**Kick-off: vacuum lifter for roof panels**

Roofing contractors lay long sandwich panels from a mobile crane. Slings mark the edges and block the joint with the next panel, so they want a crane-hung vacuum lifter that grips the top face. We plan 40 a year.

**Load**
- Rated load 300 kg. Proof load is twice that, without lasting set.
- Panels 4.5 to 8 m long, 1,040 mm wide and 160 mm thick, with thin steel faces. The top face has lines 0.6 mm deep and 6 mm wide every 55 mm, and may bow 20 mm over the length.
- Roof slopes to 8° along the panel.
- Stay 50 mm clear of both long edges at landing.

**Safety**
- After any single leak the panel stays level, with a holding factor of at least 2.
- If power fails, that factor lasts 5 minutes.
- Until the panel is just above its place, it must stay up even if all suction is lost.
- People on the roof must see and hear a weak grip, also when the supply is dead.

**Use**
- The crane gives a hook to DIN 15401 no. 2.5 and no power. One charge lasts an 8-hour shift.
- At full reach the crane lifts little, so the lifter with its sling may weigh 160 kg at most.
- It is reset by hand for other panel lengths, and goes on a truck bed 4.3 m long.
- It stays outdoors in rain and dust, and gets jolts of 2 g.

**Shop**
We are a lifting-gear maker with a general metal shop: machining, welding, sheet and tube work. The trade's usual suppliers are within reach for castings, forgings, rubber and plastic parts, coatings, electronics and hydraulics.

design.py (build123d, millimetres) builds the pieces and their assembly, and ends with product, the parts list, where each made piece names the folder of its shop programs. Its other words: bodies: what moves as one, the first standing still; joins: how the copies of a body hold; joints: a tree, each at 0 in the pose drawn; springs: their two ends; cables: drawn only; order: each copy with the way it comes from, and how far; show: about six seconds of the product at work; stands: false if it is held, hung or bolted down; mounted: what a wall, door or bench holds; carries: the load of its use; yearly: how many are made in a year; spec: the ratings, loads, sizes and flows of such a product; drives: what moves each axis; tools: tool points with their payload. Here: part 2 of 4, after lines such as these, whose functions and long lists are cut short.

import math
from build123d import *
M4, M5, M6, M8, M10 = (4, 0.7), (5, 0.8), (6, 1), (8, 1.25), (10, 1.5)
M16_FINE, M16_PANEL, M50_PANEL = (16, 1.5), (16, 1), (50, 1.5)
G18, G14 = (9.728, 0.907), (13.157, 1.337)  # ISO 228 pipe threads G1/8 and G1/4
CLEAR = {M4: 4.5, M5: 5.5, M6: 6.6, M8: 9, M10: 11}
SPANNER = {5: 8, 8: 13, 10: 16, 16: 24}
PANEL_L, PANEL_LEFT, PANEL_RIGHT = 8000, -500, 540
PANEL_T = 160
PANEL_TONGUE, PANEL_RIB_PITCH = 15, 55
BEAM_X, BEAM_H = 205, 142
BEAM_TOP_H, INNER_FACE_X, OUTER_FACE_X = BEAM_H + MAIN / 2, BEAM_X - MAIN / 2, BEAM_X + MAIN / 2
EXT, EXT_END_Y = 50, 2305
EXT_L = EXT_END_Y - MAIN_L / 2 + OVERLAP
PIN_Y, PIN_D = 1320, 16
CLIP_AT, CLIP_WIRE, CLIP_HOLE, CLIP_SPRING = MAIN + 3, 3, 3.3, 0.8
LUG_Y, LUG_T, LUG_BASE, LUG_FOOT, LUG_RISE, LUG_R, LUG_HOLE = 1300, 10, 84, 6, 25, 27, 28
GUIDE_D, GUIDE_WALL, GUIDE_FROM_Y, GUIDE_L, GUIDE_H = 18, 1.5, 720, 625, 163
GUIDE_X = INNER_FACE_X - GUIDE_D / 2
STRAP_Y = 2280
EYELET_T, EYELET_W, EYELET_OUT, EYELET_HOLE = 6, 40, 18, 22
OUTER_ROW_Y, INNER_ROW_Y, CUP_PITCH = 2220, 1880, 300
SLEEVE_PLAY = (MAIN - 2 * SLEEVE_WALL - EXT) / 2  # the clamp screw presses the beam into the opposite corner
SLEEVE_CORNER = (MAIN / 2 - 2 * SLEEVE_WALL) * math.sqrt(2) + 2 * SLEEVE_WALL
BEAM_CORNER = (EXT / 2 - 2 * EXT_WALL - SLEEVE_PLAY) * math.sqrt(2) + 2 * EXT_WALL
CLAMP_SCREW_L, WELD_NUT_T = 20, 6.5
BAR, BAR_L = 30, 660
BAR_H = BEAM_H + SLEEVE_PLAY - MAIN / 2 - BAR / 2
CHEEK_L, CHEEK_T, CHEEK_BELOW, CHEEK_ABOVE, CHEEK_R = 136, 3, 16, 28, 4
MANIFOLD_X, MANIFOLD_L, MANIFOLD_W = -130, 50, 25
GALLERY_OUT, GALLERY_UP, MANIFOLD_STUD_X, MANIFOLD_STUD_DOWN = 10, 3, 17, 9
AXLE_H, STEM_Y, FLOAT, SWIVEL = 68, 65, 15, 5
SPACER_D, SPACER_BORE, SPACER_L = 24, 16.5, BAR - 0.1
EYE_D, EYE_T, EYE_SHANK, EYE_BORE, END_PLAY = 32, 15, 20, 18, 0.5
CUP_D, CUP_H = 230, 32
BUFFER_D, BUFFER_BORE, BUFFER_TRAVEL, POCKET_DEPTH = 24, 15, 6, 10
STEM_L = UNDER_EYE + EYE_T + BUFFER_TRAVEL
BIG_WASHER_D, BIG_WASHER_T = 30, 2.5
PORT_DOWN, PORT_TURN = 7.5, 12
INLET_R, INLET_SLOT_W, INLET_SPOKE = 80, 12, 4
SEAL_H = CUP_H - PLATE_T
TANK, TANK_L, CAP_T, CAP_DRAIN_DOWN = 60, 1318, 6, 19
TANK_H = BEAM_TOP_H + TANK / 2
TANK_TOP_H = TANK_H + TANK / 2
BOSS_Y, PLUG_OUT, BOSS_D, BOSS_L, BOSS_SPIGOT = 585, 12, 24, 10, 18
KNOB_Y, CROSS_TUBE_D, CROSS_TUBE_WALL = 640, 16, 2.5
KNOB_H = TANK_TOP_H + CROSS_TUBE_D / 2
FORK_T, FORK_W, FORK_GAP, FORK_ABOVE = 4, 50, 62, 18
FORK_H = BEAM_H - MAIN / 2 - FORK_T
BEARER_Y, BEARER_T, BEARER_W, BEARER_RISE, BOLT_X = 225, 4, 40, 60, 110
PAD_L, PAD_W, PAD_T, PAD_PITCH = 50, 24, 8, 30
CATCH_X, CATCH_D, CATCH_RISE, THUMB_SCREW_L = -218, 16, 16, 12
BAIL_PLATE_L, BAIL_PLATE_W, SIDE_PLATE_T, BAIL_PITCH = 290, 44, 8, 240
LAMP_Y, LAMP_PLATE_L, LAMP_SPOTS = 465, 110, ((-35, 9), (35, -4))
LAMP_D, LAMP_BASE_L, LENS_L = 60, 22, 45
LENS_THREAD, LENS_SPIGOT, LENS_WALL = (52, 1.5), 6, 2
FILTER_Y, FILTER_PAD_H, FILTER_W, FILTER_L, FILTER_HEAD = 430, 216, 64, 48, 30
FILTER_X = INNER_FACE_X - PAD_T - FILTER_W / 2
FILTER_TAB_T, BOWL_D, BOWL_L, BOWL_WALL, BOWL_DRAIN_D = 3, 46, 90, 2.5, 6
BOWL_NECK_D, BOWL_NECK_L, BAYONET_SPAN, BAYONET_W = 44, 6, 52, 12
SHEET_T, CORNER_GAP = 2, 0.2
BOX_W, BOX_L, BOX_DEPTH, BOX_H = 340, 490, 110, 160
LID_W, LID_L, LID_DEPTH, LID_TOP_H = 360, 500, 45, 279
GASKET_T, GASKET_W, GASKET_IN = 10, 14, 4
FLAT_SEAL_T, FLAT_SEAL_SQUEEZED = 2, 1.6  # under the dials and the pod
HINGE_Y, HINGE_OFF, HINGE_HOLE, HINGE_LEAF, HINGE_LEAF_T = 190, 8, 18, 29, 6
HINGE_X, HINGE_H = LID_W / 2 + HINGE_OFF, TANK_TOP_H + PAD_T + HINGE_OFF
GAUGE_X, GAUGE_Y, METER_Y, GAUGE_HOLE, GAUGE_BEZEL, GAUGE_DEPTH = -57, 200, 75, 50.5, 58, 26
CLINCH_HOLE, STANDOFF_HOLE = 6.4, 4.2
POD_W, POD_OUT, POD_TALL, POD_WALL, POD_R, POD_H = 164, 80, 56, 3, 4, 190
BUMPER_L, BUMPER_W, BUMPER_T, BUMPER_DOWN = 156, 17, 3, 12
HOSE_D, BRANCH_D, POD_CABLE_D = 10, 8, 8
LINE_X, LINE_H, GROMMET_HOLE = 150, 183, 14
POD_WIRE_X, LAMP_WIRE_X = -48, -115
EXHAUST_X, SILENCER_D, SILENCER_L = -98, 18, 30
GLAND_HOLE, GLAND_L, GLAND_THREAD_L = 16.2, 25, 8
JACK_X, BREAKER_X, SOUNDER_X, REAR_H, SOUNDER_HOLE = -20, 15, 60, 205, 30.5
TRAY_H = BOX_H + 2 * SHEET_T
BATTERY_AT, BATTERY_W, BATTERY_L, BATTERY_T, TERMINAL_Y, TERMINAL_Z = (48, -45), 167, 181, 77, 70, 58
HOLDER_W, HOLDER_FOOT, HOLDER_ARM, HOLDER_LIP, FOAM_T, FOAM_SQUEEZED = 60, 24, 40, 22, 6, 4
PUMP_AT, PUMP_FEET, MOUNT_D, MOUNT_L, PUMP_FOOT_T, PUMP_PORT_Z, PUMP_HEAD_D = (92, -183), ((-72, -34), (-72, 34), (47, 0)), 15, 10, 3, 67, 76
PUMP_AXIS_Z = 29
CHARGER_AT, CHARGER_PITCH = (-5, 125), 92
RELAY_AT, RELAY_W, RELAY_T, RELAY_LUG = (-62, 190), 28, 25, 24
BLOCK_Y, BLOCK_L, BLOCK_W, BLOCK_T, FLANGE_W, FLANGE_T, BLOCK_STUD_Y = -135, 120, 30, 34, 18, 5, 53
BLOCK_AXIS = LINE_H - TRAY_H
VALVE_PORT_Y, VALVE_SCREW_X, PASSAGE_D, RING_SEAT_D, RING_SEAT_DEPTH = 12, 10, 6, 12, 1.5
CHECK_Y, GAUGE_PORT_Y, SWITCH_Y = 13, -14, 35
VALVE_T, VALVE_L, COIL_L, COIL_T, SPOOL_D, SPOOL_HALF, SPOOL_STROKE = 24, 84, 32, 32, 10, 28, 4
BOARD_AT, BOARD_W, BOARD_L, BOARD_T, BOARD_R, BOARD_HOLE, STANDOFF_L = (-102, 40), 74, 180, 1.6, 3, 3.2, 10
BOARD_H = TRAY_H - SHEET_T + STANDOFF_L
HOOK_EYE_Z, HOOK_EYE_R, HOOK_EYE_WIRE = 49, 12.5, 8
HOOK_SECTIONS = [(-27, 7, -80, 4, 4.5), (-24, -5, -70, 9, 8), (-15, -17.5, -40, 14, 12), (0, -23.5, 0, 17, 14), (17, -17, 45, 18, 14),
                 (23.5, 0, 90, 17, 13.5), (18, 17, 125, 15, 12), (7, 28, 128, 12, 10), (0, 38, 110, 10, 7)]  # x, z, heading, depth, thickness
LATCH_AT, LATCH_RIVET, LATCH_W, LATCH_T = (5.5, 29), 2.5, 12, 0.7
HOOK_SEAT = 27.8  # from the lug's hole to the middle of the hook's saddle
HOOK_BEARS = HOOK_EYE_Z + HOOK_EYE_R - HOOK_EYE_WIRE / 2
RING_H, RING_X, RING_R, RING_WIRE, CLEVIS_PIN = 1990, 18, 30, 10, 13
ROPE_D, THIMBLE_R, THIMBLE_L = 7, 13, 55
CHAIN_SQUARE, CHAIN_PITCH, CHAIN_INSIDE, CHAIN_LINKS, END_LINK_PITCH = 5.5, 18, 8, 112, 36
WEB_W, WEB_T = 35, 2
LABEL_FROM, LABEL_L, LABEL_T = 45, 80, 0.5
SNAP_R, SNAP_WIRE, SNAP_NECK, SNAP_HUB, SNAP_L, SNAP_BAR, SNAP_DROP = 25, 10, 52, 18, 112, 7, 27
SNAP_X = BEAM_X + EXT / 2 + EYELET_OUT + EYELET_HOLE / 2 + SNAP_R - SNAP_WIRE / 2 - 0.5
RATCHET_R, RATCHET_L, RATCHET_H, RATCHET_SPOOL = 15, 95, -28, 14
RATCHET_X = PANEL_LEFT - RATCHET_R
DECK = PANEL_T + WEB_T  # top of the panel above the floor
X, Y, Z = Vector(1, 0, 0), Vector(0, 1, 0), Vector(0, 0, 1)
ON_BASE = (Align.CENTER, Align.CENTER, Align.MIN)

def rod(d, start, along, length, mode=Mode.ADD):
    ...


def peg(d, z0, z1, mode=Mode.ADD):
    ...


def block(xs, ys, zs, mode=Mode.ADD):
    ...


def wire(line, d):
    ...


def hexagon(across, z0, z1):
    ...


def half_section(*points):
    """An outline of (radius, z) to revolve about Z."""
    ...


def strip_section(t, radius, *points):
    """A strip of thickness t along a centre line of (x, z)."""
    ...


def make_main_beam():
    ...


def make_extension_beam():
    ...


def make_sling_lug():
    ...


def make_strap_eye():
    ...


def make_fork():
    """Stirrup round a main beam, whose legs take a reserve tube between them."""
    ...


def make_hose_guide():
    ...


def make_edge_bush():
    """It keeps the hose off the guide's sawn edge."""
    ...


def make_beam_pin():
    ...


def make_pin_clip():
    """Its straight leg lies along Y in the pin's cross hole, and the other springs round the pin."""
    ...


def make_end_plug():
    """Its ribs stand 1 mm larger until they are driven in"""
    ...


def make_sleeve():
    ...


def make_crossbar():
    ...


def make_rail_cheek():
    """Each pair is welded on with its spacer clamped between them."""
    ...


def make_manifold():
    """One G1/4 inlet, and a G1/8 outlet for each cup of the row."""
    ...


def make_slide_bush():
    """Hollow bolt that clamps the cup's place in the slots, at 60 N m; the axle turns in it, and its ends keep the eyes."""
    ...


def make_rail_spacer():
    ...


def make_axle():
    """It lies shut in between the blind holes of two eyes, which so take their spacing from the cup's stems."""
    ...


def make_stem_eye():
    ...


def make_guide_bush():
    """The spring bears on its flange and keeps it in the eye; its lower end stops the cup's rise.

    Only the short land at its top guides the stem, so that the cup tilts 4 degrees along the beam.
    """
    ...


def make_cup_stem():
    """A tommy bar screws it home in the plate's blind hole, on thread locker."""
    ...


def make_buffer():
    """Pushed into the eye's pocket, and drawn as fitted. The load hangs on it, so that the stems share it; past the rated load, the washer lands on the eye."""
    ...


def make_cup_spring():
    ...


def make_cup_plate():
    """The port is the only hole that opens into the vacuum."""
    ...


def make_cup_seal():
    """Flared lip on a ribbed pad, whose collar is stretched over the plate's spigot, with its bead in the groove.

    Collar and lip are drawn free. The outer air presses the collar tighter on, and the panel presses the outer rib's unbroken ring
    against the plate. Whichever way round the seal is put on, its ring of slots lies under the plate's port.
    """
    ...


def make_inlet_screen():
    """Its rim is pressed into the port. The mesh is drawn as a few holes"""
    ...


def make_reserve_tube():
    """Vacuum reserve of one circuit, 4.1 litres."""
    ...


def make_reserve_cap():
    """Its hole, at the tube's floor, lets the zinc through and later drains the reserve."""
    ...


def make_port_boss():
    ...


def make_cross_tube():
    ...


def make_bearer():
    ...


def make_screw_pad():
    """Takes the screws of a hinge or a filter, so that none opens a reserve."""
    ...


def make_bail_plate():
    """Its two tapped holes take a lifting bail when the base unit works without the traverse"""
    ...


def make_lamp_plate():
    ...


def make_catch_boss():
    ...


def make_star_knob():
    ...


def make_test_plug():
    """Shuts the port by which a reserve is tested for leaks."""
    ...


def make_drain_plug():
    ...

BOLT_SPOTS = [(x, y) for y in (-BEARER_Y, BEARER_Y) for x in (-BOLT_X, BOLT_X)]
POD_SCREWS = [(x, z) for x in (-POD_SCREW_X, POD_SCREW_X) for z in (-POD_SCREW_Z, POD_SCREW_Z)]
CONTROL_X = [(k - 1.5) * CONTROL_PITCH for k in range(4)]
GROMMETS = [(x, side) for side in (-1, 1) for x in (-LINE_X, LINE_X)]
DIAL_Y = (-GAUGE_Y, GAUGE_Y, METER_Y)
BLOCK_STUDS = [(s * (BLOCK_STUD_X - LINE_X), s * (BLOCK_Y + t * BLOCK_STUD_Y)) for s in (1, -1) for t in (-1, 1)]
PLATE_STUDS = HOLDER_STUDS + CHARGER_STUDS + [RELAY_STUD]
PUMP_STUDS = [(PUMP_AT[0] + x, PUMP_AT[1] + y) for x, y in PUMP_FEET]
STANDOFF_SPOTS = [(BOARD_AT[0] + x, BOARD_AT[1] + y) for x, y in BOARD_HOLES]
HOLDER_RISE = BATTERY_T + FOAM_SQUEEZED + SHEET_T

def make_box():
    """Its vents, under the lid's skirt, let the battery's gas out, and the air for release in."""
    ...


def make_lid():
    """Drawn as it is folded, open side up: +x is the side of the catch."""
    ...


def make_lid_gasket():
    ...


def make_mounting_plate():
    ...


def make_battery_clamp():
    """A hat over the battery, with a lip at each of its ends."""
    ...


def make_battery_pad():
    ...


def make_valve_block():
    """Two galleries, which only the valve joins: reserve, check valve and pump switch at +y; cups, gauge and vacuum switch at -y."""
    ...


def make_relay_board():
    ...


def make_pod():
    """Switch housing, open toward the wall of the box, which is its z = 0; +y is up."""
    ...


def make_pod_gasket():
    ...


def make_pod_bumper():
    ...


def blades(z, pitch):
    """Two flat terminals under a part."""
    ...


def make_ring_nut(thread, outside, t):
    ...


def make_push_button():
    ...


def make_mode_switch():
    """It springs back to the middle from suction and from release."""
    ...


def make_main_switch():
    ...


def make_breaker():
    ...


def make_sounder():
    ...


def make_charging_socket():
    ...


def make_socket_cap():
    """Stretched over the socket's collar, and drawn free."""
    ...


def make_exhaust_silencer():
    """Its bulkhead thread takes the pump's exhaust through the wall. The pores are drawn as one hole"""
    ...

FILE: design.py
def make_pump_relay():
    """Its lug points to +y."""
    with BuildPart() as relay:
        Box(RELAY_W, RELAY_W, RELAY_T, align=ON_BASE)
        fillet(relay.edges().filter_by(Axis.Z), 2)
        block((-8, 8), (0, RELAY_LUG + 7), (0, SHEET_T))
        rod(CLEAR[M5], (0, RELAY_LUG, 0), Z, SHEET_T, Mode.SUBTRACT)
        with Locations((0, 0, RELAY_T)), PolarLocations(RELAY_W / 2 - 6, 4):
            Box(0.8, 6.3, 8, align=ON_BASE)
    return relay.part


def make_lamp_base():
    with BuildPart() as base:
        peg(LAMP_D, 0, LAMP_BASE_L)
        peg(LENS_THREAD[0], LAMP_BASE_L, LAMP_BASE_L + LENS_SPIGOT)
        peg(M6[0], -7, 0)
    return base.part


def make_lamp_lens():
    with BuildPart() as lens:
        peg(LENS_THREAD[0] + 2 * LENS_WALL, LAMP_BASE_L, LAMP_BASE_L + LENS_L)
        fillet(lens.edges().sort_by(Axis.Z)[-1], 20)
        offset(amount=-LENS_WALL, openings=lens.faces().sort_by(Axis.Z)[0])
    return lens.part


def make_battery():
    """It lies on its side, with the terminals toward the board."""
    with BuildPart() as battery:
        Box(BATTERY_W, BATTERY_L, BATTERY_T, align=ON_BASE)
        fillet(battery.edges().filter_by(Axis.X), 4)
        for s in (-1, 1):
            rod(11, (-BATTERY_W / 2, s * TERMINAL_Y, TERMINAL_Z), -X, 5)
    return battery.part


def make_charger():
    with BuildPart() as charger:
        Box(56, 76, 30, align=ON_BASE)
        fillet(charger.edges().filter_by(Axis.Z), 3)
        Box(24, CHARGER_PITCH + 14, SHEET_T, align=ON_BASE)
        for s in (-1, 1):
            rod(CLEAR[M5], (0, s * CHARGER_PITCH / 2, 0), Z, SHEET_T, Mode.SUBTRACT)
    return charger.part


def make_pump_body():
    """Foot, crankcase and diaphragm head; the G1/4 inlet lies above the motor, and the G1/8 exhaust opposite."""
    with BuildPart() as pump:
        with BuildSketch():
            Polygon((-80, -41), (-62, -41), (-30, -26), (30, -26), (55, -8), (55, 8), (30, 26), (-30, 26), (-62, 41), (-80, 41), align=None)
            with Locations(*PUMP_FEET):
                Circle(CLEAR[M5] / 2, mode=Mode.SUBTRACT)
        extrude(amount=PUMP_FOOT_T)
        block((-28, 28), (-26, 26), (PUMP_FOOT_T, 56))
        peg(PUMP_HEAD_D, 56, 79)
        with PolarLocations(PUMP_HEAD_D / 2, 4, 45), Locations((0, 0, 56)):
            Cylinder(6, 23, align=ON_BASE)
        with PolarLocations(PUMP_HEAD_D / 2, 4, 45), Locations((0, 0, 79)):
            Cylinder(3.5, 2.5, align=ON_BASE)
        rod(42, (-28, 0, PUMP_AXIS_Z), X, 52, Mode.SUBTRACT)
        rod(20, (-PUMP_HEAD_D / 2 - 2, 0, PUMP_PORT_Z), X, 6)
        rod(G14[0], (-PUMP_HEAD_D / 2 - 2, 0, PUMP_PORT_Z), X, 12, Mode.SUBTRACT)
        rod(16, (PUMP_HEAD_D / 2 + 2, 0, PUMP_PORT_Z), -X, 6)
        rod(G18[0], (PUMP_HEAD_D / 2 + 2, 0, PUMP_PORT_Z), -X, 12, Mode.SUBTRACT)
    return pump.part


def make_pump_motor():
    with BuildPart() as motor:
        rod(50, (-28, 0, PUMP_AXIS_Z), -X, 66)
        rod(52, (-94, 0, PUMP_AXIS_Z), -X, 18)
        rod(16, (-112, 0, PUMP_AXIS_Z), -X, 3)
        rod(36, (-34, 0, PUMP_AXIS_Z), -X, 70, Mode.SUBTRACT)
        rod(8.04, (-28, 0, PUMP_AXIS_Z), -X, 84, Mode.SUBTRACT)
    return motor.part


def make_pump_rotor():
    """Armature, commutator and the eccentric that works the diaphragm's rod."""
    with BuildPart() as rotor:
        rod(8, (10, 0, PUMP_AXIS_Z), -X, 121.9)
        rod(35, (-40, 0, PUMP_AXIS_Z), -X, 44)
        rod(18, (-88, 0, PUMP_AXIS_Z), -X, 15.9)
        rod(14, (-34.1, 0, PUMP_AXIS_Z), -X, 6)
        rod(22, (7, 0, PUMP_AXIS_Z + 2.5), -X, 14)
    return rotor.part


def make_rubber_mount():
    with BuildPart() as mount:
        peg(MOUNT_D, 0, MOUNT_L)
        peg(M5[0], MOUNT_L, MOUNT_L + 11)
        peg(M5[0], 0, 7, Mode.SUBTRACT)
    return mount.part


def make_valve_body():
    """3/2 valve with a coil at each end; the spool stays where the last pulse left it. Reserve and vent open into ring grooves."""
    with BuildPart() as valve:
        Box(BLOCK_W, VALVE_L, VALVE_T, align=ON_BASE)
        for s in (-1, 1):
            with Locations((0, s * (VALVE_L + COIL_L) / 2, 2)):
                Box(BLOCK_W, COIL_L, COIL_T, align=ON_BASE)
            rod(PASSAGE_D - 0.5, (0, s * VALVE_PORT_Y, 0), Z, VALVE_T / 2, Mode.SUBTRACT)
            rod(CLEAR[M4], (s * VALVE_SCREW_X, 0, 0), Z, VALVE_T, Mode.SUBTRACT)
        rod(SPOOL_D, (0, SPOOL_HALF, VALVE_T / 2), -Y, 2 * SPOOL_HALF + SPOOL_STROKE, Mode.SUBTRACT)
        for y in (VALVE_PORT_Y, -2 * VALVE_PORT_Y):
            rod(SPOOL_D + 5, (0, y - PASSAGE_D / 2, VALVE_T / 2), Y, PASSAGE_D, Mode.SUBTRACT)
        rod(PASSAGE_D - 0.5, (0, -2 * VALVE_PORT_Y, VALVE_T), -Z, VALVE_T / 2, Mode.SUBTRACT)
    return valve.part


def make_valve_spool():
    """At each end of its stroke, one land covers its groove and the other leaves half of its groove open."""
    with BuildPart() as spool:
        rod(4, (0, -SPOOL_HALF, 0), Y, 2 * SPOOL_HALF)
        for s, edge in ((1, VALVE_PORT_Y), (-1, 2 * VALVE_PORT_Y - SPOOL_STROKE)):
            rod(SPOOL_D - 0.04, (0, s * SPOOL_HALF, 0), Y * -s, SPOOL_HALF - edge)
    return spool.part


def make_vacuum_switch():
    with BuildPart() as switch:
        peg(G18[0], -6, 0)
        hexagon(19, 0, 8)
        peg(22, 8, 36)
        peg(3, -6, 4, Mode.SUBTRACT)
        blades(42, 10)
    return switch.part


def bowl_neck(z, mode):
    """The bowl's neck with its two bayonet lugs; their ways into the head are left out"""
    bore = BOWL_D / 2 - BOWL_WALL
    with BuildSketch(Plane.XY.offset(z)) as neck:
        Circle(BOWL_NECK_D / 2)
        Circle(bore, mode=Mode.SUBTRACT)
    with BuildSketch(Plane.XY.offset(z + BOWL_NECK_L / 2)) as lugs:
        Rectangle(BAYONET_SPAN, BAYONET_W)
        Circle(bore, mode=Mode.SUBTRACT)
    extrude(neck.sketch, BOWL_NECK_L, mode=mode)
    extrude(lugs.sketch, BOWL_NECK_L / 2, mode=mode)


def make_filter_head():
    """The cups' air comes in at -y and drops into the bowl, outside the element; it leaves by the element's core and +y."""
    back, half = -FILTER_W / 2, FILTER_HEAD / 2
    with BuildPart() as head:
        Box(FILTER_W, FILTER_L, FILTER_HEAD)
        fillet(head.edges().filter_by(Axis.Z).group_by(Axis.X)[-1], 12)
        block((back, back + FILTER_TAB_T), (-FILTER_L / 2, FILTER_L / 2), (half, FILTER_PAD_H - LINE_H + 9))
        for s in (-1, 1):
            rod(CLEAR[M5], (back, s * PAD_PITCH / 2, FILTER_PAD_H - LINE_H), X, FILTER_TAB_T, Mode.SUBTRACT)
            rod(G14[0], (0, s * FILTER_L / 2, 0), Y * -s, 10, Mode.SUBTRACT)
        rod(8, (0, -FILTER_L / 2, 0), Y, 16, Mode.SUBTRACT)
        rod(7, (0, -12, 0), -Z, half, Mode.SUBTRACT)
        rod(8, (0, FILTER_L / 2, 0), -Y, FILTER_L / 2 + 4, Mode.SUBTRACT)
        peg(7, -half, 0, Mode.SUBTRACT)
        bowl_neck(-half, Mode.SUBTRACT)
    return head.part


def make_filter_bowl():
    """It hangs upright, and holds 80 ml of water under the element."""
    with BuildPart() as bowl:
        peg(BOWL_D, -BOWL_L, 0)
        fillet(bowl.edges().sort_by(Axis.Z)[0], 10)
        offset(amount=-BOWL_WALL, openings=bowl.faces().sort_by(Axis.Z)[-1])
        bowl_neck(0, Mode.ADD)
        peg(BOWL_DRAIN_D, -BOWL_L, BOWL_WALL - BOWL_L, Mode.SUBTRACT)
    return bowl.part


def make_filter_drain():
    with BuildPart() as drain:
        peg(BOWL_DRAIN_D, -BOWL_L, BOWL_WALL - BOWL_L)
        peg(14, -BOWL_L - 8, -BOWL_L)
    return drain.part


def make_filter_element():
    """The mesh is drawn as slots"""
    with BuildPart() as element:
        peg(15, -26, 0)
        peg(10, -24, 0, Mode.SUBTRACT)
        with PolarLocations(0, 2, 0, 180), Locations((0, 0, -22)):
            Box(17, 4, 18, align=ON_BASE, mode=Mode.SUBTRACT)
    return element.part


# ================================================================ hose fittings: the thread points to -z
FITTING_L, CHECK_L, ELBOW_UP, ELBOW_OUT, TEE_L, COUPLING_L, NIPPLE_L, JOINER_L = 22, 42, 14, 20, 42, 42, 32, 64
THREAD_L = {G18: 6, G14: 8}


def fitting_foot(thread, hose):
    peg(thread[0], -THREAD_L[thread], 0)
    hexagon(hose + 6, 0, 6)


def make_push_in(thread, hose, length):
    with BuildPart() as fitting:
        fitting_foot(thread, hose)
        peg(hose + 5, 6, length)
        peg(hose - 3, -THREAD_L[thread], length, Mode.SUBTRACT)
        peg(hose, length - 12, length, Mode.SUBTRACT)
    return fitting.part


def make_elbow():
    with BuildPart() as elbow:
        fitting_foot(G18, BRANCH_D)
        peg(11, 6, ELBOW_UP)
        rod(BRANCH_D + 5, (-6.5, 0, ELBOW_UP), X, ELBOW_OUT + 6.5)
        peg(PASSAGE_D, -THREAD_L[G18], ELBOW_UP, Mode.SUBTRACT)
        rod(PASSAGE_D + 0.5, (-4, 0, ELBOW_UP), X, ELBOW_OUT, Mode.SUBTRACT)
        rod(BRANCH_D, (ELBOW_OUT, 0, ELBOW_UP), -X, 12, Mode.SUBTRACT)
    return elbow.part


def make_tee():
    with BuildPart() as tee:
        fitting_foot(G14, HOSE_D)
        peg(HOSE_D + 6, 6, TEE_L)
        rod(HOSE_D + 5, (0, 0, TEE_L / 2), X, FITTING_L)
        peg(8, -THREAD_L[G14], TEE_L, Mode.SUBTRACT)
        rod(7, (0, 0, TEE_L / 2), X, FITTING_L, Mode.SUBTRACT)
        peg(HOSE_D, TEE_L - 12, TEE_L, Mode.SUBTRACT)
        rod(HOSE_D, (FITTING_L, 0, TEE_L / 2), -X, 12, Mode.SUBTRACT)
    return tee.part


def make_coupling():
    """Quick coupling with its hose nipple plugged in."""
    with BuildPart() as coupling:
        fitting_foot(G14, HOSE_D)
        revolve(half_section((0, 6), (8, 6), (8, 18), (10.5, 20), (10.5, COUPLING_L), (6, COUPLING_L), (6, COUPLING_L + 8), (7.5, COUPLING_L + 9),
                             (7.5, COUPLING_L + NIPPLE_L), (0, COUPLING_L + NIPPLE_L)), Axis.Z)
        peg(7, -THREAD_L[G14], COUPLING_L + NIPPLE_L, Mode.SUBTRACT)
        peg(HOSE_D, COUPLING_L + NIPPLE_L - 12, COUPLING_L + NIPPLE_L, Mode.SUBTRACT)
    return coupling.part


def make_coding_ring():
    with BuildPart() as ring:
        peg(19, 0, 9)
        peg(14.92, 0, 9, Mode.SUBTRACT)
    return ring.part


def make_line_coupling():
    half = JOINER_L / 2
    with BuildPart() as coupling:
        revolve(half_section((HOSE_D / 2, -half), (7.5, -half), (7.5, -12), (10, -10), (10, 10), (6.5, 10), (6.5, 16), (7.5, 17), (7.5, half), (HOSE_D / 2, half)), Axis.Z)
    return coupling.part


def make_grommet(bore):
    """It sits in a wall from z = 0 to the sheet's thickness."""
    with BuildPart() as grommet:
        peg(GROMMET_HOLE + 5, -2.5, 0)
        peg(GROMMET_HOLE, 0, SHEET_T)
        revolve(half_section((0, SHEET_T), (GROMMET_HOLE / 2 + 0.8, SHEET_T), (GROMMET_HOLE / 2 - 0.5, SHEET_T + 2), (0, SHEET_T + 2)), Axis.Z)
        peg(bore, -2.5, SHEET_T + 2, Mode.SUBTRACT)
    return grommet.part


def make_cable_gland():
    """Its seal has a hole for each of two cables, which are drawn as one"""
    with BuildPart() as gland:
        peg(M16_FINE[0], -GLAND_THREAD_L, 0)
        hexagon(19, 0, 3.5)
        peg(15, 3.5, GLAND_L)
        hexagon(19, 7, 20)
        peg(8.6, -GLAND_THREAD_L, GLAND_L, Mode.SUBTRACT)
    return gland.part


CLIP_OUT, CLIP_DOWN, CLIP_T = 27, 8, 1.5


def make_hose_clip():
    with BuildPart() as clip:
        block((-9, CLIP_OUT), (-8, 8), (-CLIP_T, 0))
        rod(2 * CLIP_DOWN - 1, (CLIP_OUT, -8, -CLIP_DOWN), Y, 16)
        rod(HOSE_D + 1, (CLIP_OUT, -8, -CLIP_DOWN), Y, 16, Mode.SUBTRACT)
        peg(CLEAR[M8], -CLIP_T, 0, Mode.SUBTRACT)
    return clip.part


# ================================================================ standard fasteners
def shank(d, length):
    revolve(half_section((0, 0), (d / 2, 0), (d / 2, 0.5 - length), (d / 2 - 0.5, -length), (0, -length)), Axis.Z)


def make_hex_bolt(length):
    with BuildPart() as bolt:
        shank(M8[0], length)
        hexagon(SPANNER[8], 0, 5.3)
    return bolt.part


def make_socket_screw(d, length, head, height, key):
    with BuildPart() as screw:
        peg(head, 0, height)
        fillet(screw.edges().sort_by(Axis.Z)[-1], 0.7 * height if height < d else 0.1 * d)
        shank(d, length)
        with BuildSketch(Plane.XY.offset(height)):
            RegularPolygon(key / 2, 6, major_radius=False)
        extrude(amount=-0.55 * height, mode=Mode.SUBTRACT)
    return screw.part


def make_nut(d, height, with_collar=None, across=None, flange=None):
    across = across or SPANNER[d]
    with BuildPart() as nut:
        hexagon(across, 0, height)
        if flange:
            peg(flange, 0, 1)
        if with_collar:
            revolve(half_section((0, height), (0.47 * across, height), (0.4 * across, with_collar), (0, with_collar)), Axis.Z)
        peg(d, 0, with_collar or height, Mode.SUBTRACT)
    return nut.part


def make_washer(bore, outside, t):
    with BuildPart() as washer:
        peg(outside, 0, t)
        peg(bore, 0, t, Mode.SUBTRACT)
    return washer.part


def make_stud(length):
    with BuildPart() as stud:
        peg(M5[0], 0, length)
        chamfer(stud.edges().sort_by(Axis.Z)[-1], 0.6)
    return stud.part


def make_clinch_nut():
    with BuildPart() as nut:
        peg(8.7, 0, 2)
        peg(CLINCH_HOLE, -0.9, 0)
        peg(M5[0], -0.9, 2, Mode.SUBTRACT)
    return nut.part


def make_insert():
    with BuildPart() as insert:
        peg(M4[0] + 1, -8, 0)
        peg(M4[0], -8, 0, Mode.SUBTRACT)
    return insert.part


def make_o_ring(bore, cord):
    with BuildPart() as ring:
        Torus((bore + cord) / 2, cord / 2)
    return ring.part


# ================================================================ sling: z runs up each leg from the saddle of its hook
RING_AT = Vector(-RING_X, 0, RING_H)
LUG_AT = Vector(-BEAM_X, -LUG_Y, BEAM_TOP_H + LUG_RISE)
LEG_SLOPE = Vector(0, LUG_Y, RING_H - LUG_AT.Z).normalized()
SADDLE_AT = LUG_AT + LEG_SLOPE * HOOK_SEAT
LEG = RING_AT - LEG_SLOPE * RING_R - SADDLE_AT
LEG_BEARS = LEG.length + RING_WIRE / 2
CHAIN_TOP = HOOK_BEARS + END_LINK_PITCH + CHAIN_LINKS * CHAIN_PITCH


def make_sling_hook():
    """Forged eye hook, with its back toward +x."""
    with BuildPart() as hook:
        for x, z, lean, deep, thick in HOOK_SECTIONS:
            with BuildSketch(Plane(origin=(x, 0, z), x_dir=Y, z_dir=X.rotate(Axis.Y, -lean))):
                Ellipse(thick / 2, deep / 2)
        loft()
        with Locations(Location((0, 0, HOOK_EYE_Z), (90, 0, 0))):
            Torus(HOOK_EYE_R, HOOK_EYE_WIRE / 2)
        rod(LATCH_RIVET, (LATCH_AT[0], -10, LATCH_AT[1]), Y, 20, Mode.SUBTRACT)
    return hook.part


def make_hook_latch():
    """Spring steel flap, whose ears are riveted to the hook's neck."""
    tip, root = (-22.5, 4), (-5, 29)
    with BuildPart() as latch:
        with BuildSketch(Plane.XZ):
            Polygon(tip, (-20, 2), (-3, 21), (9, 27), (7, 32), root, align=None)
        extrude(amount=LATCH_W / 2, both=True)
        Box(100, LATCH_W - 2 * LATCH_T, 100, mode=Mode.SUBTRACT)
        with BuildSketch(Plane.XZ):
            with BuildLine():
                Line(tip, root)
            trace(line_width=LATCH_T)
        extrude(amount=LATCH_W / 2, both=True)
        rod(LATCH_RIVET, (LATCH_AT[0], -LATCH_W / 2, LATCH_AT[1]), Y, LATCH_W)
    return latch.part


def thimble():
    """A rope's eye that bears at the origin and closes toward +y, in a ferrule."""
    middle, spread = THIMBLE_R - ROPE_D / 2, math.degrees(math.asin(THIMBLE_R / THIMBLE_L))
    with BuildPart() as eye:
        with BuildLine() as strand:
            bow = CenterArc((0, middle), THIMBLE_R, 180 - spread, 180 + 2 * spread)
            for end in (bow @ 0, bow @ 1):
                Line(end, end + (Vector(0, middle + THIMBLE_L) - end) * 0.7)
        wire(strand.line, ROPE_D)
        rod(2.6 * ROPE_D, (0, middle + 0.68 * THIMBLE_L, 0), Y, 28)
    return eye.part


def make_rope_leg():
    eye = thimble()
    with BuildPart() as rope:
        with Locations(Location((0, 0, HOOK_BEARS), (90, 90, 0)), Location((0, 0, LEG_BEARS), (-90, 0, 0))):
            add(eye)
        peg(ROPE_D, HOOK_BEARS + THIMBLE_L, LEG_BEARS - THIMBLE_L)
    return rope.part


def oval_link(pitch, inside, wire, edge=0):
    """A link in the XZ plane, which bears at z = 0 and at its pitch."""
    with BuildPart() as link:
        with BuildSketch(Plane.XZ):
            with Locations((0, pitch / 2)):
                SlotOverall(pitch + 2 * wire, inside + 2 * wire, rotation=90)
                SlotOverall(pitch, inside, rotation=90, mode=Mode.SUBTRACT)
        extrude(amount=wire / 2, both=True)
        if edge:
            fillet(link.faces().filter_by(Plane.XZ).edges(), edge)
    return link.part


def make_chain_leg():
    """The links are drawn square and as one piece"""
    link, first = oval_link(CHAIN_PITCH, CHAIN_INSIDE, CHAIN_SQUARE), HOOK_BEARS + END_LINK_PITCH
    end_link = Pos(0, 0, HOOK_BEARS) * Rot(0, 0, 90) * oval_link(END_LINK_PITCH, 16, CHAIN_SQUARE, 2)
    return end_link.fuse(*[Pos(0, 0, first + k * CHAIN_PITCH) * Rot(0, 0, 90 * (k % 2)) * link for k in range(CHAIN_LINKS)])


def make_shortening_claw():
    """A lower link of the chain is laid in its slot to set the pitch of the roof."""
    eye = LEG_BEARS - HOOK_EYE_R + HOOK_EYE_WIRE / 2
    with BuildPart() as claw:
        block((-11, 11), (-9, 24), (CHAIN_TOP - 12, eye - HOOK_EYE_R + 1))
        block((-12, 12), (9, 25), (CHAIN_TOP + 20, eye), Mode.SUBTRACT)
        block((-3.6, 3.6), (-10, 25), (CHAIN_TOP - 14, CHAIN_TOP + 8), Mode.SUBTRACT)
        block((-3.6, 3.6), (12, 25), (CHAIN_TOP, CHAIN_TOP + 21), Mode.SUBTRACT)
        rod(7.5, (-11, 0, CHAIN_TOP - 3.8), X, 22)
        with Locations(Location((0, 0, eye), (90, 0, 0))):
            Torus(HOOK_EYE_R, HOOK_EYE_WIRE / 2)
    return claw.part


def make_sling_ring():
    with BuildPart() as ring:
        Torus(RING_R, RING_WIRE / 2)
    return ring.part


def make_swivel_clevis():
    gap = RING_X + RING_WIRE / 2 + 1
    with BuildPart() as clevis:
        with BuildSketch(Plane.YZ):
            with Locations((0, 12)):
                SlotCenterToCenter(24, 30, rotation=90)
        extrude(amount=gap + 11, both=True)
        block((-gap, gap), (-16, 16), (-16, 24), Mode.SUBTRACT)
        rod(CLEVIS_PIN, (-gap - 14, 0, 0), X, 2 * gap + 28)
        peg(16, 30, 56)
        peg(28, 56, 64)
    return clevis.part


def make_master_link():
    """110 x 60 inside, for a crane hook up to DIN 15401 no. 2.5; the swivel's bearing is in its foot."""
    with BuildPart() as link:
        add(Pos(0, 0, 86) * oval_link(110, 60, 13, 6))
        peg(42, 42, 78)
        peg(16.1, 42, 56, Mode.SUBTRACT)
        peg(28.2, 56, 64.1, Mode.SUBTRACT)
    return link.part


# ================================================================ safety straps and the panel
STRAP_EDGE = Vector(PANEL_RIGHT + 1, 0, 1)
STRAP_BAR = Vector(SNAP_X + SNAP_L * math.cos(math.radians(SNAP_DROP)), 0, BEAM_H - SNAP_L * math.sin(math.radians(SNAP_DROP)))


def make_snap_hook():
    """Its bow lies in the XY plane with the mouth toward +y, and the triangle for the webbing in XZ."""
    half = WEB_W / 2 + SNAP_BAR
    with BuildPart() as hook:
        with BuildLine() as bow:
            arc = CenterArc((0, 0), SNAP_R, 100, 198)
            Line(arc @ 1, arc @ 1 + (arc % 1) * 46)
        wire(bow.line, SNAP_WIRE)
        rod(SNAP_HUB, (SNAP_NECK, 0, -7), Z, 14)
        with BuildSketch(Plane.XZ):
            Polygon((SNAP_NECK - 8, 0), (SNAP_L + SNAP_BAR / 2, -half - 6), (SNAP_L + SNAP_BAR / 2, half + 6), align=None)
            Polygon((SNAP_NECK + 10, 0), (SNAP_L - SNAP_BAR / 2, -WEB_W / 2 - 3), (SNAP_L - SNAP_BAR / 2, WEB_W / 2 + 3), align=None, mode=Mode.SUBTRACT)
        extrude(amount=SNAP_BAR / 2, both=True)
    return hook.part


def make_snap_gate():
    """Leaf spring across the mouth."""
    with BuildPart() as gate:
        with BuildSketch():
            with BuildLine():
                Line((SNAP_NECK + 2, SNAP_HUB / 2 + 0.2), (-5, SNAP_R - SNAP_WIRE / 2 - 1))
            trace(line_width=0.8)
        extrude(amount=SNAP_WIRE / 2, both=True)
    return gate.part


def webbing(line, loops):
    """A band along a line of (x, z), whose ends are loops of (inside, outside) diameter."""
    with BuildPart() as band:
        extrude(strip_section(WEB_T, 8, *line), WEB_W / 2, both=True)
        for (x, z), (inside, outside) in zip((line[0], line[-1]), loops):
            rod(outside, (x, -WEB_W / 2, z), Y, WEB_W)
            rod(inside, (x, -WEB_W / 2, z), Y, WEB_W, Mode.SUBTRACT)
    return band.part


def make_long_strap():
    under = -PANEL_T - WEB_T / 2
    return webbing([(STRAP_BAR.X, STRAP_BAR.Z), (STRAP_EDGE.X, STRAP_EDGE.Z), (PANEL_RIGHT + 42, -45), (PANEL_RIGHT + 48, -95), (PANEL_RIGHT + 2, under),
                    (PANEL_LEFT - 2, under), (RATCHET_X, RATCHET_H - RATCHET_L)], [(10, 14), (RATCHET_SPOOL, 26)])


def make_short_strap():
    return webbing([(-STRAP_BAR.X, STRAP_BAR.Z), (PANEL_LEFT - 1, 1), (RATCHET_X, RATCHET_H)], [(10, 14), (SNAP_BAR, 11)])


def make_strap_label():
    """The tag that is sewn on the long strap, behind its hook."""
    with BuildPart() as label:
        block((LABEL_FROM, LABEL_FROM + LABEL_L), (-WEB_W / 2, WEB_W / 2), (WEB_T / 2, WEB_T / 2 + LABEL_T))
    return label.part


def make_ratchet_frame():
    side = WEB_W / 2 + 1
    with BuildPart() as frame:
        with BuildSketch(Plane.XZ):
            with Locations((0, -RATCHET_L / 2)):
                SlotCenterToCenter(RATCHET_L, 2 * RATCHET_R, rotation=90)
        extrude(amount=side + 3, both=True)
        block((-RATCHET_R, RATCHET_R), (-side, side), (-RATCHET_L - RATCHET_R, RATCHET_R), Mode.SUBTRACT)
        block((RATCHET_R - 3, RATCHET_R), (-side, side), (25 - RATCHET_L, -20))
        rod(SNAP_BAR, (0, -side, 0), Y, 2 * side)
        rod(RATCHET_SPOOL, (0, -side - 7, -RATCHET_L), Y, 2 * side + 14)
    return frame.part


def make_ratchet_handle():
    side = WEB_W / 2 + 4
    with BuildPart() as handle:
        with BuildSketch(Plane.XZ):
            SlotCenterPoint((-11, 2 - RATCHET_L / 2), (0, -RATCHET_L), 20)
        extrude(amount=side + 3, both=True)
        block((-40, 20), (-side, side), (-RATCHET_L - 20, 20), Mode.SUBTRACT)
        rod(12, (-23, -side, 4), Y, 2 * side)
        rod(RATCHET_SPOOL, (0, -side - 3, -RATCHET_L), Y, 2 * side + 6, Mode.SUBTRACT)
    return handle.part


def make_panel():
    """The load: a lined sandwich panel with tongue and groove; z = 0 is its top."""
    with BuildPart() as panel:
        with BuildSketch(Plane.XZ) as section:
            with Locations(((PANEL_LEFT + PANEL_RIGHT) / 2, -PANEL_T / 2)):
                RectangleRounded(PANEL_RIGHT - PANEL_LEFT, PANEL_T, 5)
            with Locations((PANEL_RIGHT, -45)):
                Rectangle(2 * PANEL_TONGUE, 40)
            with Locations((PANEL_LEFT, -45)):
                Rectangle(2 * PANEL_TONGUE, 40, mode=Mode.SUBTRACT)
            with Locations(((PANEL_LEFT + PANEL_RIGHT) / 2, 0)), GridLocations(PANEL_RIB_PITCH, 1, 18, 1):
                Polygon((-3, 0), (0, -0.6), (3, 0), align=None, mode=Mode.SUBTRACT)
        extrude(amount=PANEL_L / 2, both=True)
    return panel.part


# ================================================================ places
def on(x, y, h, along=Z, across=None):
    """A place at height h above the panel, with the piece's z along a direction."""
    return Location(Plane(origin=(x, y, DECK + h), z_dir=along, x_dir=across or (Y if abs(along.X) > 0.9 else X)))


TURNS = [Rot(0, 0, 0), Rot(0, 0, 180)]  # circuit A on the left, and circuit B on the right
CORNERS = [(sx, sy) for sy in (-1, 1) for sx in (-1, 1)]
ROW_Y = [-OUTER_ROW_Y, -INNER_ROW_Y, OUTER_ROW_Y, INNER_ROW_Y]
MID_ROW_Y = (OUTER_ROW_Y + INNER_ROW_Y) / 2
INWARD = [-math.copysign(1, y) for y in ROW_Y]
CUP_X = (-CUP_PITCH, 0, CUP_PITCH)
RAIL_X = ((CHEEK_L - BAR_L) / 2, 0, (BAR_L - CHEEK_L) / 2)
CUPS = [(x, y) for y in ROW_Y for x in CUP_X]
STEMS = [(x, y + s * STEM_Y, s) for x, y in CUPS for s in (-1, 1)]
SLEEVES = [on(s * BEAM_X + SLEEVE_PLAY, y, BEAM_H + SLEEVE_PLAY) for y in ROW_Y for s in (-1, 1)]
MANIFOLDS = [on(MANIFOLD_X, y + s * BAR / 2, BAR_H, Z, X * s) for y, s in zip(ROW_Y, INWARD)]
PLATES = [on(x, y, SEAL_H, Z, -X if x < 0 else X) for x, y in CUPS]  # the ports of the outer cups face the middle
SEALS = [plate * Location((0, 0, -SEAL_H), (0, 0, PORT_TURN)) for plate in PLATES]
CUP_ELBOWS = [Location(Plane((seal * Pos(-CUP_D / 2 - 0.5, 0, CUP_H - PORT_DOWN)).position, z_dir=-seal.x_axis.direction,
                             x_dir=seal.y_axis.direction * math.copysign(1, -y * seal.y_axis.direction.Y) + Z)) for seal, (_, y) in zip(SEALS, CUPS)]
ROW_ELBOWS = [on(MANIFOLD_X, y + s * (BAR / 2 + GALLERY_OUT), BAR_H + BAR / 2) for y, s in zip(ROW_Y, INWARD)]
ROW_OUTLETS = [on(MANIFOLD_X + t * MANIFOLD_L / 2, y + s * (BAR / 2 + GALLERY_OUT), BAR_H + GALLERY_UP, X * t) for y, s in zip(ROW_Y, INWARD) for t in (-1, 1)]
COUPLINGS = [on(MANIFOLD_X, y + s * (BAR / 2 + MANIFOLD_W), BAR_H + GALLERY_UP, Y * s, Z) for y, s in zip(ROW_Y, INWARD)]
ROW_STUDS = [m * Location((t * MANIFOLD_STUD_X, 0, -MANIFOLD_STUD_DOWN), (-90, 0, 0)) for m in MANIFOLDS for t in (-1, 1)]
LEGS = [on(sx * -SADDLE_AT.X, sy * -SADDLE_AT.Y, SADDLE_AT.Z, way := Vector(-sx * LEG.X, -sy * LEG.Y, LEG.Z).normalized(), (X - way * way.X) * -sx) for sx, sy in CORNERS]
SNAPS = [on(sx * SNAP_X, sy * STRAP_Y, BEAM_H, Z, X * sx) * Rot(0, SNAP_DROP, 0) * Rot(90, 0, 0) for sx, sy in CORNERS]
CATCH = on(CATCH_X, 0, TANK_TOP_H + CATCH_RISE + SHEET_T)
CLAMPS = [sleeve * Rot(0, 45, 0) for sleeve in SLEEVES]
TANKS = [turn * on(-BEAM_X, 0, TANK_H) for turn in TURNS]
RESERVE_PORTS = [turn * on(-INNER_FACE_X, BOSS_Y, TANK_H, X) for turn in TURNS]
TEST_PORTS = [turn * on(-BEAM_X - PLUG_OUT, BOSS_Y, TANK_TOP_H) for turn in TURNS]
CAPS = [on(sx * BEAM_X, sy * TANK_L / 2, TANK_H, Y * sy, X * -sy) for sx, sy in CORNERS]
FILTERS = [turn * on(-FILTER_X, -FILTER_Y, LINE_H) for turn in TURNS]
BOWLS = [f * Pos(0, 0, -FILTER_HEAD / 2) for f in FILTERS]
FILTER_OUTLETS = [turn * on(-FILTER_X, FILTER_L / 2 - FILTER_Y, LINE_H, Y) for turn in TURNS]
FILTER_TEES = [turn * on(-FILTER_X, -FILTER_L / 2 - FILTER_Y, LINE_H, -Y) for turn in TURNS]
LAMPS = [on(SIDE_PLATE_T - INNER_FACE_X, LAMP_Y + y, TANK_H + up, X) for y, up in LAMP_SPOTS]
BLOCKS = [turn * on(-LINE_X, BLOCK_Y, TRAY_H) for turn in TURNS]
VALVES = [b * Pos(0, 0, BLOCK_T) for b in BLOCKS]
BLOCK_ENDS = [b * Location((0, s * BLOCK_L / 2, BLOCK_AXIS), (-90 * s, 0, 0)) for b in BLOCKS for s in (-1, 1)]
PUMP_SWITCHES, CHECKS, GAUGE_PORTS, SWITCHES = [[b * Location((BLOCK_W / 2, y, BLOCK_AXIS), (0, 90, 0)) for b in BLOCKS] for y in (SWITCH_Y, CHECK_Y, GAUGE_PORT_Y, -SWITCH_Y)]
PUMP = on(*PUMP_AT, TRAY_H + MOUNT_L)
PUMP_TEE = on(PUMP_AT[0] - PUMP_HEAD_D / 2 - 2, PUMP_AT[1], TRAY_H + MOUNT_L + PUMP_PORT_Z, -X, Y + Z * 0.6)
SILENCER = on(EXHAUST_X, -BOX_L / 2, LINE_H, -Y)
EXHAUST_ELBOWS = [on(PUMP_AT[0] + PUMP_HEAD_D / 2 + 2, PUMP_AT[1], TRAY_H + MOUNT_L + PUMP_PORT_Z, X, -Y - Z * 0.4), on(EXHAUST_X, GLAND_THREAD_L - BOX_L / 2, LINE_H, Y, X + Z)]
RELAY = on(*RELAY_AT, TRAY_H)
DIALS = [on(GAUGE_X, y, LID_TOP_H + FLAT_SEAL_SQUEEZED) for y in DIAL_Y]
GAUGE_ELBOWS = [on(GAUGE_X, s * GAUGE_Y, LID_TOP_H + FLAT_SEAL_SQUEEZED - GAUGE_DEPTH, -Z, X + Y * s * 0.5) for s in (-1, 1)]
POD_Y = -BOX_L / 2 - FLAT_SEAL_SQUEEZED
POD = on(0, POD_Y, POD_H, -Y)
CONTROLS = [on(x, POD_Y - POD_OUT / 2, POD_H + POD_TALL / 2) for x in CONTROL_X]
JACK, BREAKER, SOUNDER = [on(x, BOX_L / 2, REAR_H, Y) for x in (JACK_X, BREAKER_X, SOUNDER_X)]
GLAND = on(LAMP_WIRE_X, BOX_L / 2, LINE_H, Y)
FIXED_LEAVES = [on(HINGE_X, s * HINGE_Y, HINGE_H) for s in (-1, 1)]
LID_LEAVES = [on(HINGE_X, s * HINGE_Y, HINGE_H, X, Z) for s in (-1, 1)]
LEAF_SCREWS = [Pos(HINGE_HOLE, s * PAD_PITCH / 2, HINGE_LEAF_T / 2 - HINGE_OFF) for s in (-1, 1)]
JOINERS = [on(sx * 100, sy * 610, 155, Vector(sx * 0.45, sy * 0.9, 0).normalized(), Z) for sx, sy in CORNERS]


def copies(piece, places):
    return [place * piece for place in places]


def corners(x, y, h, inward=False):
    """Four places, with the piece's z pointing outward across the beams, or inward."""
    return [on(sx * x, sy * y, h, X * (-sx if inward else sx)) for sx, sy in CORNERS]


if __name__ == "__main__":
    push_in, elbow, tee, coding_ring = make_push_in(G14, HOSE_D, FITTING_L), make_elbow(), make_tee(), make_coding_ring()
    button, lens, pad, stud = make_push_button(), make_lamp_lens(), make_screw_pad(), make_stud(12)
    buffer, switch, lid_screw, gland_nut = make_buffer(), make_vacuum_switch(), make_socket_screw(5, 8, 9.5, 2.75, 3), make_nut(16, 5, across=20)
    buffer_seats = [on(x, y, AXLE_H + EYE_T / 2 - POCKET_DEPTH) for x, y, _ in STEMS]
    label_way = (STRAP_EDGE - STRAP_BAR).normalized()
    m5_nut, m5_screw = make_nut(5, 5, 7.1, flange=11.8), make_socket_screw(5, 10, 9.5, 2.75, 3)
    assembly = Compound(children=[
        *copies(make_main_beam(), [on(s * BEAM_X, 0, BEAM_H) for s in (-1, 1)]),  # Main beam
        *copies(make_sling_lug(), [on(sx * BEAM_X - LUG_T / 2, sy * LUG_Y, BEAM_TOP_H, X) for sx, sy in CORNERS]),  # Sling lug
        *copies(make_fork(), [on(sx * BEAM_X, sy * KNOB_Y, FORK_H) for sx, sy in CORNERS]),  # Fork

        *copies(make_nut(10, 8, across=17), corners(BEAM_X + FORK_GAP / 2 + FORK_T, KNOB_Y, KNOB_H)),  # Fork nut
        *copies(make_hose_guide(), [on(sx * GUIDE_X, sy * GUIDE_FROM_Y, GUIDE_H, Y * sy) for sx, sy in CORNERS]),  # Hose guide
        *copies(make_edge_bush(), [on(sx * GUIDE_X, sy * y, GUIDE_H, Y * sy * s) for y, s in ((GUIDE_FROM_Y, -1), (GUIDE_FROM_Y + GUIDE_L, 1)) for sx, sy in CORNERS]),  # Edge bush
        *copies(make_extension_beam(), [on(sx * BEAM_X, sy * (EXT_END_Y - EXT_L / 2), BEAM_H, Z, X * -sy) for sx, sy in CORNERS]),  # Extension beam
        *copies(make_strap_eye(), [on(sx * (BEAM_X + EXT / 2), sy * STRAP_Y, BEAM_H - EYELET_T / 2, Z, X * sx) for sx, sy in CORNERS]),  # Strap eye
        *copies(make_end_plug(), [on(sx * BEAM_X, sy * EXT_END_Y, BEAM_H, Y * sy) for sx, sy in CORNERS]),  # End plug
        *copies(make_beam_pin(), [on(sx * OUTER_FACE_X, sy * PIN_Y, BEAM_H, X * -sx, Z) for sx, sy in CORNERS]),  # Beam pin
        *copies(make_pin_clip(), [on(sx * (OUTER_FACE_X - CLIP_AT), sy * PIN_Y, BEAM_H, X * -sy, Y * sy) for sx, sy in CORNERS]),  # Pin clip
        *copies(make_sleeve(), SLEEVES),  # Sleeve
        *copies(make_nut(8, WELD_NUT_T, across=14), [s * Pos(0, 0, SLEEVE_CORNER) * Rot(0, 0, 90) for s in CLAMPS]),  # Sleeve nut
        *copies(make_hex_bolt(CLAMP_SCREW_L), [s * Pos(0, 0, BEAM_CORNER + CLAMP_SCREW_L) for s in CLAMPS]),  # Clamp screw
        *copies(make_nut(8, 4), [s * Pos(0, 0, SLEEVE_CORNER + WELD_NUT_T) for s in CLAMPS]),  # Lock nut
        *copies(make_crossbar(), [on(0, y, BAR_H, Z, Y) for y in ROW_Y]),  # Crossbar
        *copies(make_rail_cheek(), [on(x, y + s * BAR / 2, AXLE_H, Y * s, X * -s) for y in ROW_Y for x in RAIL_X for s in (-1, 1)]),  # Rail cheek
        *copies(make_stud(35), ROW_STUDS),  # Weld stud
        *copies(make_manifold(), MANIFOLDS),  # Manifold
        *copies(m5_nut, [s * Pos(0, 0, MANIFOLD_W) for s in ROW_STUDS]),  # Manifold nut
        *copies(make_push_in(G18, BRANCH_D, FITTING_L), ROW_OUTLETS + GAUGE_PORTS),  # Branch fitting
        *copies(elbow, CUP_ELBOWS + ROW_ELBOWS + GAUGE_ELBOWS + EXHAUST_ELBOWS),  # Elbow
        *copies(make_coupling(), COUPLINGS),  # Row coupling
        *copies(coding_ring, [c * Pos(0, 0, COUPLING_L + NIPPLE_L - 10) for c in COUPLINGS[0::2]]),  # Red ring
        *copies(coding_ring, [c * Pos(0, 0, COUPLING_L + NIPPLE_L - 10) for c in COUPLINGS[1::2]]),  # Blue ring
        *copies(make_slide_bush(), [on(x, y - BAR / 2 - CHEEK_T, AXLE_H, Y) for x, y in CUPS]),  # Slide bush
        *copies(make_rail_spacer(), [on(x, y - SPACER_L / 2, AXLE_H, Y) for x, y in CUPS]),  # Rail spacer
        *copies(make_nut(16, 14.8, 19.6), [on(x, y + BAR / 2 + CHEEK_T, AXLE_H, Y) for x, y in CUPS]),  # Rail nut
        *copies(make_axle(), [on(x, y, AXLE_H, Y) for x, y in CUPS]),  # Axle
        *copies(make_stem_eye(), [on(x, y, AXLE_H - EYE_T / 2, Z, X * -s) for x, y, s in STEMS]),  # Stem eye
        *copies(make_guide_bush(), [on(x, y, AXLE_H - EYE_T / 2) for x, y, _ in STEMS]),  # Guide bush
        *copies(make_cup_plate(), PLATES),  # Cup plate
        *copies(make_cup_seal(), SEALS),  # Cup seal
        *copies(make_inlet_screen(), [s * Pos(-INLET_R, 0, SEAL_H) for s in SEALS]),  # Inlet screen
        *copies(make_cup_stem(), [on(x, y, CUP_H) for x, y, _ in STEMS]),  # Cup stem
        *copies(buffer, [seat for seat in buffer_seats if abs(seat.position.Y) > MID_ROW_Y]),  # Outer buffer
        *copies(buffer, [seat for seat in buffer_seats if abs(seat.position.Y) < MID_ROW_Y]),  # Inner buffer
        *copies(make_cup_spring(), [on(x, y, CUP_H) for x, y, _ in STEMS]),  # Cup spring
        *copies(make_washer(10.5, BIG_WASHER_D, BIG_WASHER_T), [on(x, y, CUP_H + STEM_L) for x, y, _ in STEMS]),  # Stem washer
        *copies(make_nut(10, 8.4, 11.4), [on(x, y, CUP_H + STEM_L + BIG_WASHER_T) for x, y, _ in STEMS]),  # Stem nut
        *copies(make_reserve_tube(), TANKS),  # Reserve tube
        *copies(make_reserve_cap(), CAPS),  # Reserve cap
        *copies(make_drain_plug(), [cap * Pos(0, -CAP_DRAIN_DOWN, CAP_T) for cap in CAPS]),  # Drain plug
        *copies(make_port_boss(), RESERVE_PORTS + TEST_PORTS),  # Port boss
        *copies(make_test_plug(), [p * Pos(0, 0, BOSS_L) for p in TEST_PORTS]),  # Test plug
        *copies(make_cross_tube(), corners(BEAM_X, KNOB_Y, KNOB_H)),  # Cross tube
        *copies(make_star_knob(), corners(BEAM_X - FORK_GAP / 2 - FORK_T, KNOB_Y, KNOB_H, inward=True)),  # Star knob
        *copies(make_bearer(), [on(0, s * BEARER_Y, BOX_H - BEARER_T) for s in (-1, 1)]),  # Bearer
        *copies(pad, [on(HINGE_X + HINGE_HOLE, s * HINGE_Y, TANK_TOP_H) for s in (-1, 1)]),  # Screw pad
        *copies(pad, [turn * on(-INNER_FACE_X, -FILTER_Y, FILTER_PAD_H, X, Z) for turn in TURNS]),  # Screw pad
        *copies(make_bail_plate(), [turn * on(-BEAM_X - TANK / 2, 0, TANK_H, -X, Z) for turn in TURNS]),  # Bail plate
        on(-INNER_FACE_X, LAMP_Y, TANK_H, X, -Z) * make_lamp_plate(),  # Lamp plate-1
        on(CATCH_X, 0, TANK_TOP_H) * make_catch_boss(),  # Catch boss-1
        *copies(make_lamp_base(), LAMPS),  # Lamp base
        LAMPS[0] * lens,  # Green lens-1
        LAMPS[1] * lens,  # Red lens-1
        *copies(make_filter_head(), FILTERS),  # Filter head
        *copies(make_filter_bowl(), BOWLS),  # Filter bowl
        *copies(make_filter_drain(), BOWLS),  # Filter drain
        *copies(make_filter_element(), BOWLS),  # Filter element
        *copies(m5_screw, [turn * on(PAD_T + FILTER_TAB_T - INNER_FACE_X, s * PAD_PITCH / 2 - FILTER_Y, FILTER_PAD_H, X) for turn in TURNS for s in (-1, 1)]),  # Pad screw
        *copies(m5_screw, [leaf * screw for leaf in FIXED_LEAVES for screw in LEAF_SCREWS]),  # Pad screw
        *copies(push_in, [p * Pos(0, 0, BOSS_L) for p in RESERVE_PORTS] + FILTER_OUTLETS + BLOCK_ENDS),  # Main fitting
        *copies(tee, FILTER_TEES + [PUMP_TEE]),  # Tee
        *copies(make_line_coupling(), JOINERS),  # Line coupling
        on(0, 0, BOX_H) * make_box(),  # Box-1
        *copies(make_grommet(HOSE_D), [on(x, side * BOX_L / 2, LINE_H, Y * -side) for x, side in GROMMETS]),  # Grommet
        on(POD_WIRE_X, -BOX_L / 2, LINE_H, Y) * make_grommet(POD_CABLE_D),  # Pod grommet-1
        GLAND * make_cable_gland(),  # Cable gland-1
        SILENCER * make_exhaust_silencer(),  # Exhaust silencer-1
        *copies(gland_nut, [place * Pos(0, 0, -SHEET_T - 5) for place in (GLAND, SILENCER)]),  # Gland nut
        on(0, 0, BOX_H + SHEET_T) * make_mounting_plate(),  # Mounting plate-1
        *copies(make_hex_bolt(25), [on(x, y, TRAY_H + 1.6) for x, y in BOLT_SPOTS]),  # Box bolt
        *copies(make_washer(8.4, 16, 1.6), [on(x, y, TRAY_H) for x, y in BOLT_SPOTS]),  # Box washer
        *copies(make_hose_clip(), [on(x, y, BOX_H - BEARER_T, Z, X * x) for x, y in BOLT_SPOTS]),  # Hose clip
        *copies(make_nut(8, 6.8, 9.2), [on(x, y, BOX_H - BEARER_T - CLIP_T, -Z, Y) for x, y in BOLT_SPOTS]),  # Box nut
        *copies(make_stud(16), [on(x, y, TRAY_H - SHEET_T) for x, y in BLOCK_STUDS]),  # Block stud
        *copies(stud, [on(x, y, TRAY_H - SHEET_T) for x, y in PLATE_STUDS]),  # Plate stud
        *copies(make_stud(8), [on(x, y, TRAY_H - SHEET_T) for x, y in PUMP_STUDS]),  # Mount stud
        *copies(make_washer(3, STANDOFF_HOLE, STANDOFF_L), [on(x, y, TRAY_H - SHEET_T) for x, y in STANDOFF_SPOTS]),  # Standoff
        *copies(m5_nut, [on(x, y, TRAY_H + FLANGE_T) for x, y in BLOCK_STUDS]),  # Plate nut
        *copies(m5_nut, [on(x, y, TRAY_H + SHEET_T) for x, y in PLATE_STUDS]),  # Plate nut
        *copies(m5_nut, [on(x, y, TRAY_H + MOUNT_L + PUMP_FOOT_T) for x, y in PUMP_STUDS]),  # Plate nut
        on(*BATTERY_AT, TRAY_H) * make_battery(),  # Battery-1
        on(*BATTERY_AT, TRAY_H) * make_battery_clamp(),  # Battery clamp-1
        on(*BATTERY_AT, TRAY_H + HOLDER_RISE - SHEET_T - FOAM_T) * make_battery_pad(),  # Battery pad-1
        on(*CHARGER_AT, TRAY_H) * make_charger(),  # Charger-1
        RELAY * make_pump_relay(),  # Pump relay-1
        *copies(make_rubber_mount(), [on(x, y, TRAY_H) for x, y in PUMP_STUDS]),  # Rubber mount
        PUMP * make_pump_body(),  # Pump body-1
        PUMP * make_pump_motor(),  # Pump motor-1
        PUMP * make_pump_rotor(),  # Pump rotor-1
        *copies(make_valve_block(), BLOCKS),  # Valve block
        *copies(make_o_ring(8, 2), [v * Pos(0, s * VALVE_PORT_Y, -RING_SEAT_DEPTH / 2) for v in VALVES for s in (-1, 1)]),  # Valve O-ring
        *copies(make_valve_body(), VALVES),  # Valve body
        *copies(make_valve_spool(), [v * Pos(0, 0, VALVE_T / 2) for v in VALVES]),  # Valve spool
        *copies(make_socket_screw(4, 30, 7, 4, 3), [v * Pos(s * VALVE_SCREW_X, 0, VALVE_T) for v in VALVES for s in (-1, 1)]),  # Valve screw
        *copies(make_push_in(G14, HOSE_D, CHECK_L), CHECKS),  # Check valve
        *copies(switch, SWITCHES),  # Vacuum switch
        *copies(switch, PUMP_SWITCHES),  # Pump switch
        on(*BOARD_AT, BOARD_H) * make_relay_board(),  # Relay board-1
        *copies(make_socket_screw(3, 6, 5.5, 3, 2.5), [on(x, y, BOARD_H + BOARD_T) for x, y in STANDOFF_SPOTS]),  # Board screw
        JACK * make_charging_socket(),  # Charging socket-1
        JACK * make_socket_cap(),  # Socket cap-1
        JACK * Pos(0, 0, -SHEET_T - 3) * make_ring_nut((8, 1), 12, 3),  # Socket nut-1
        BREAKER * Pos(0, 0, -SHEET_T) * make_breaker(),  # Breaker-1
        BREAKER * make_ring_nut((10, 1), 15, 3),  # Breaker nut-1
        SOUNDER * make_sounder(),  # Sounder-1
        SOUNDER * Pos(0, 0, -SHEET_T - 5) * make_ring_nut((30, 1.5), 38, 5),  # Sounder nut-1
        POD * make_pod(),  # Pod-1
        on(0, -BOX_L / 2, POD_H, -Y) * make_pod_gasket(),  # Pod gasket-1
        POD * Pos(0, -BUMPER_DOWN, POD_OUT) * make_pod_bumper(),  # Pod bumper-1
        *copies(make_insert(), [POD * Location((x, z, 0), (180, 0, 0)) for x, z in POD_SCREWS]),  # Pod insert
        *copies(make_socket_screw(4, 10, 7.6, 2.2, 2.5), [POD * Location((x, z, -FLAT_SEAL_SQUEEZED - SHEET_T), (180, 0, 0)) for x, z in POD_SCREWS]),  # Pod screw
        CONTROLS[0] * button,  # Test button-1
        CONTROLS[1] * make_mode_switch(),  # Mode switch-1
        CONTROLS[2] * button,  # Release button-1
        CONTROLS[3] * make_main_switch(),  # Main switch-1
        *copies(make_ring_nut(M16_PANEL, 22, 4), [c * Pos(0, 0, -POD_WALL - 4) for c in CONTROLS]),  # Control nut
        on(0, 0, LID_TOP_H, -Z, -X) * make_lid(),  # Lid-1
        on(0, 0, LID_TOP_H - SHEET_T - GASKET_T) * make_lid_gasket(),  # Lid gasket-1
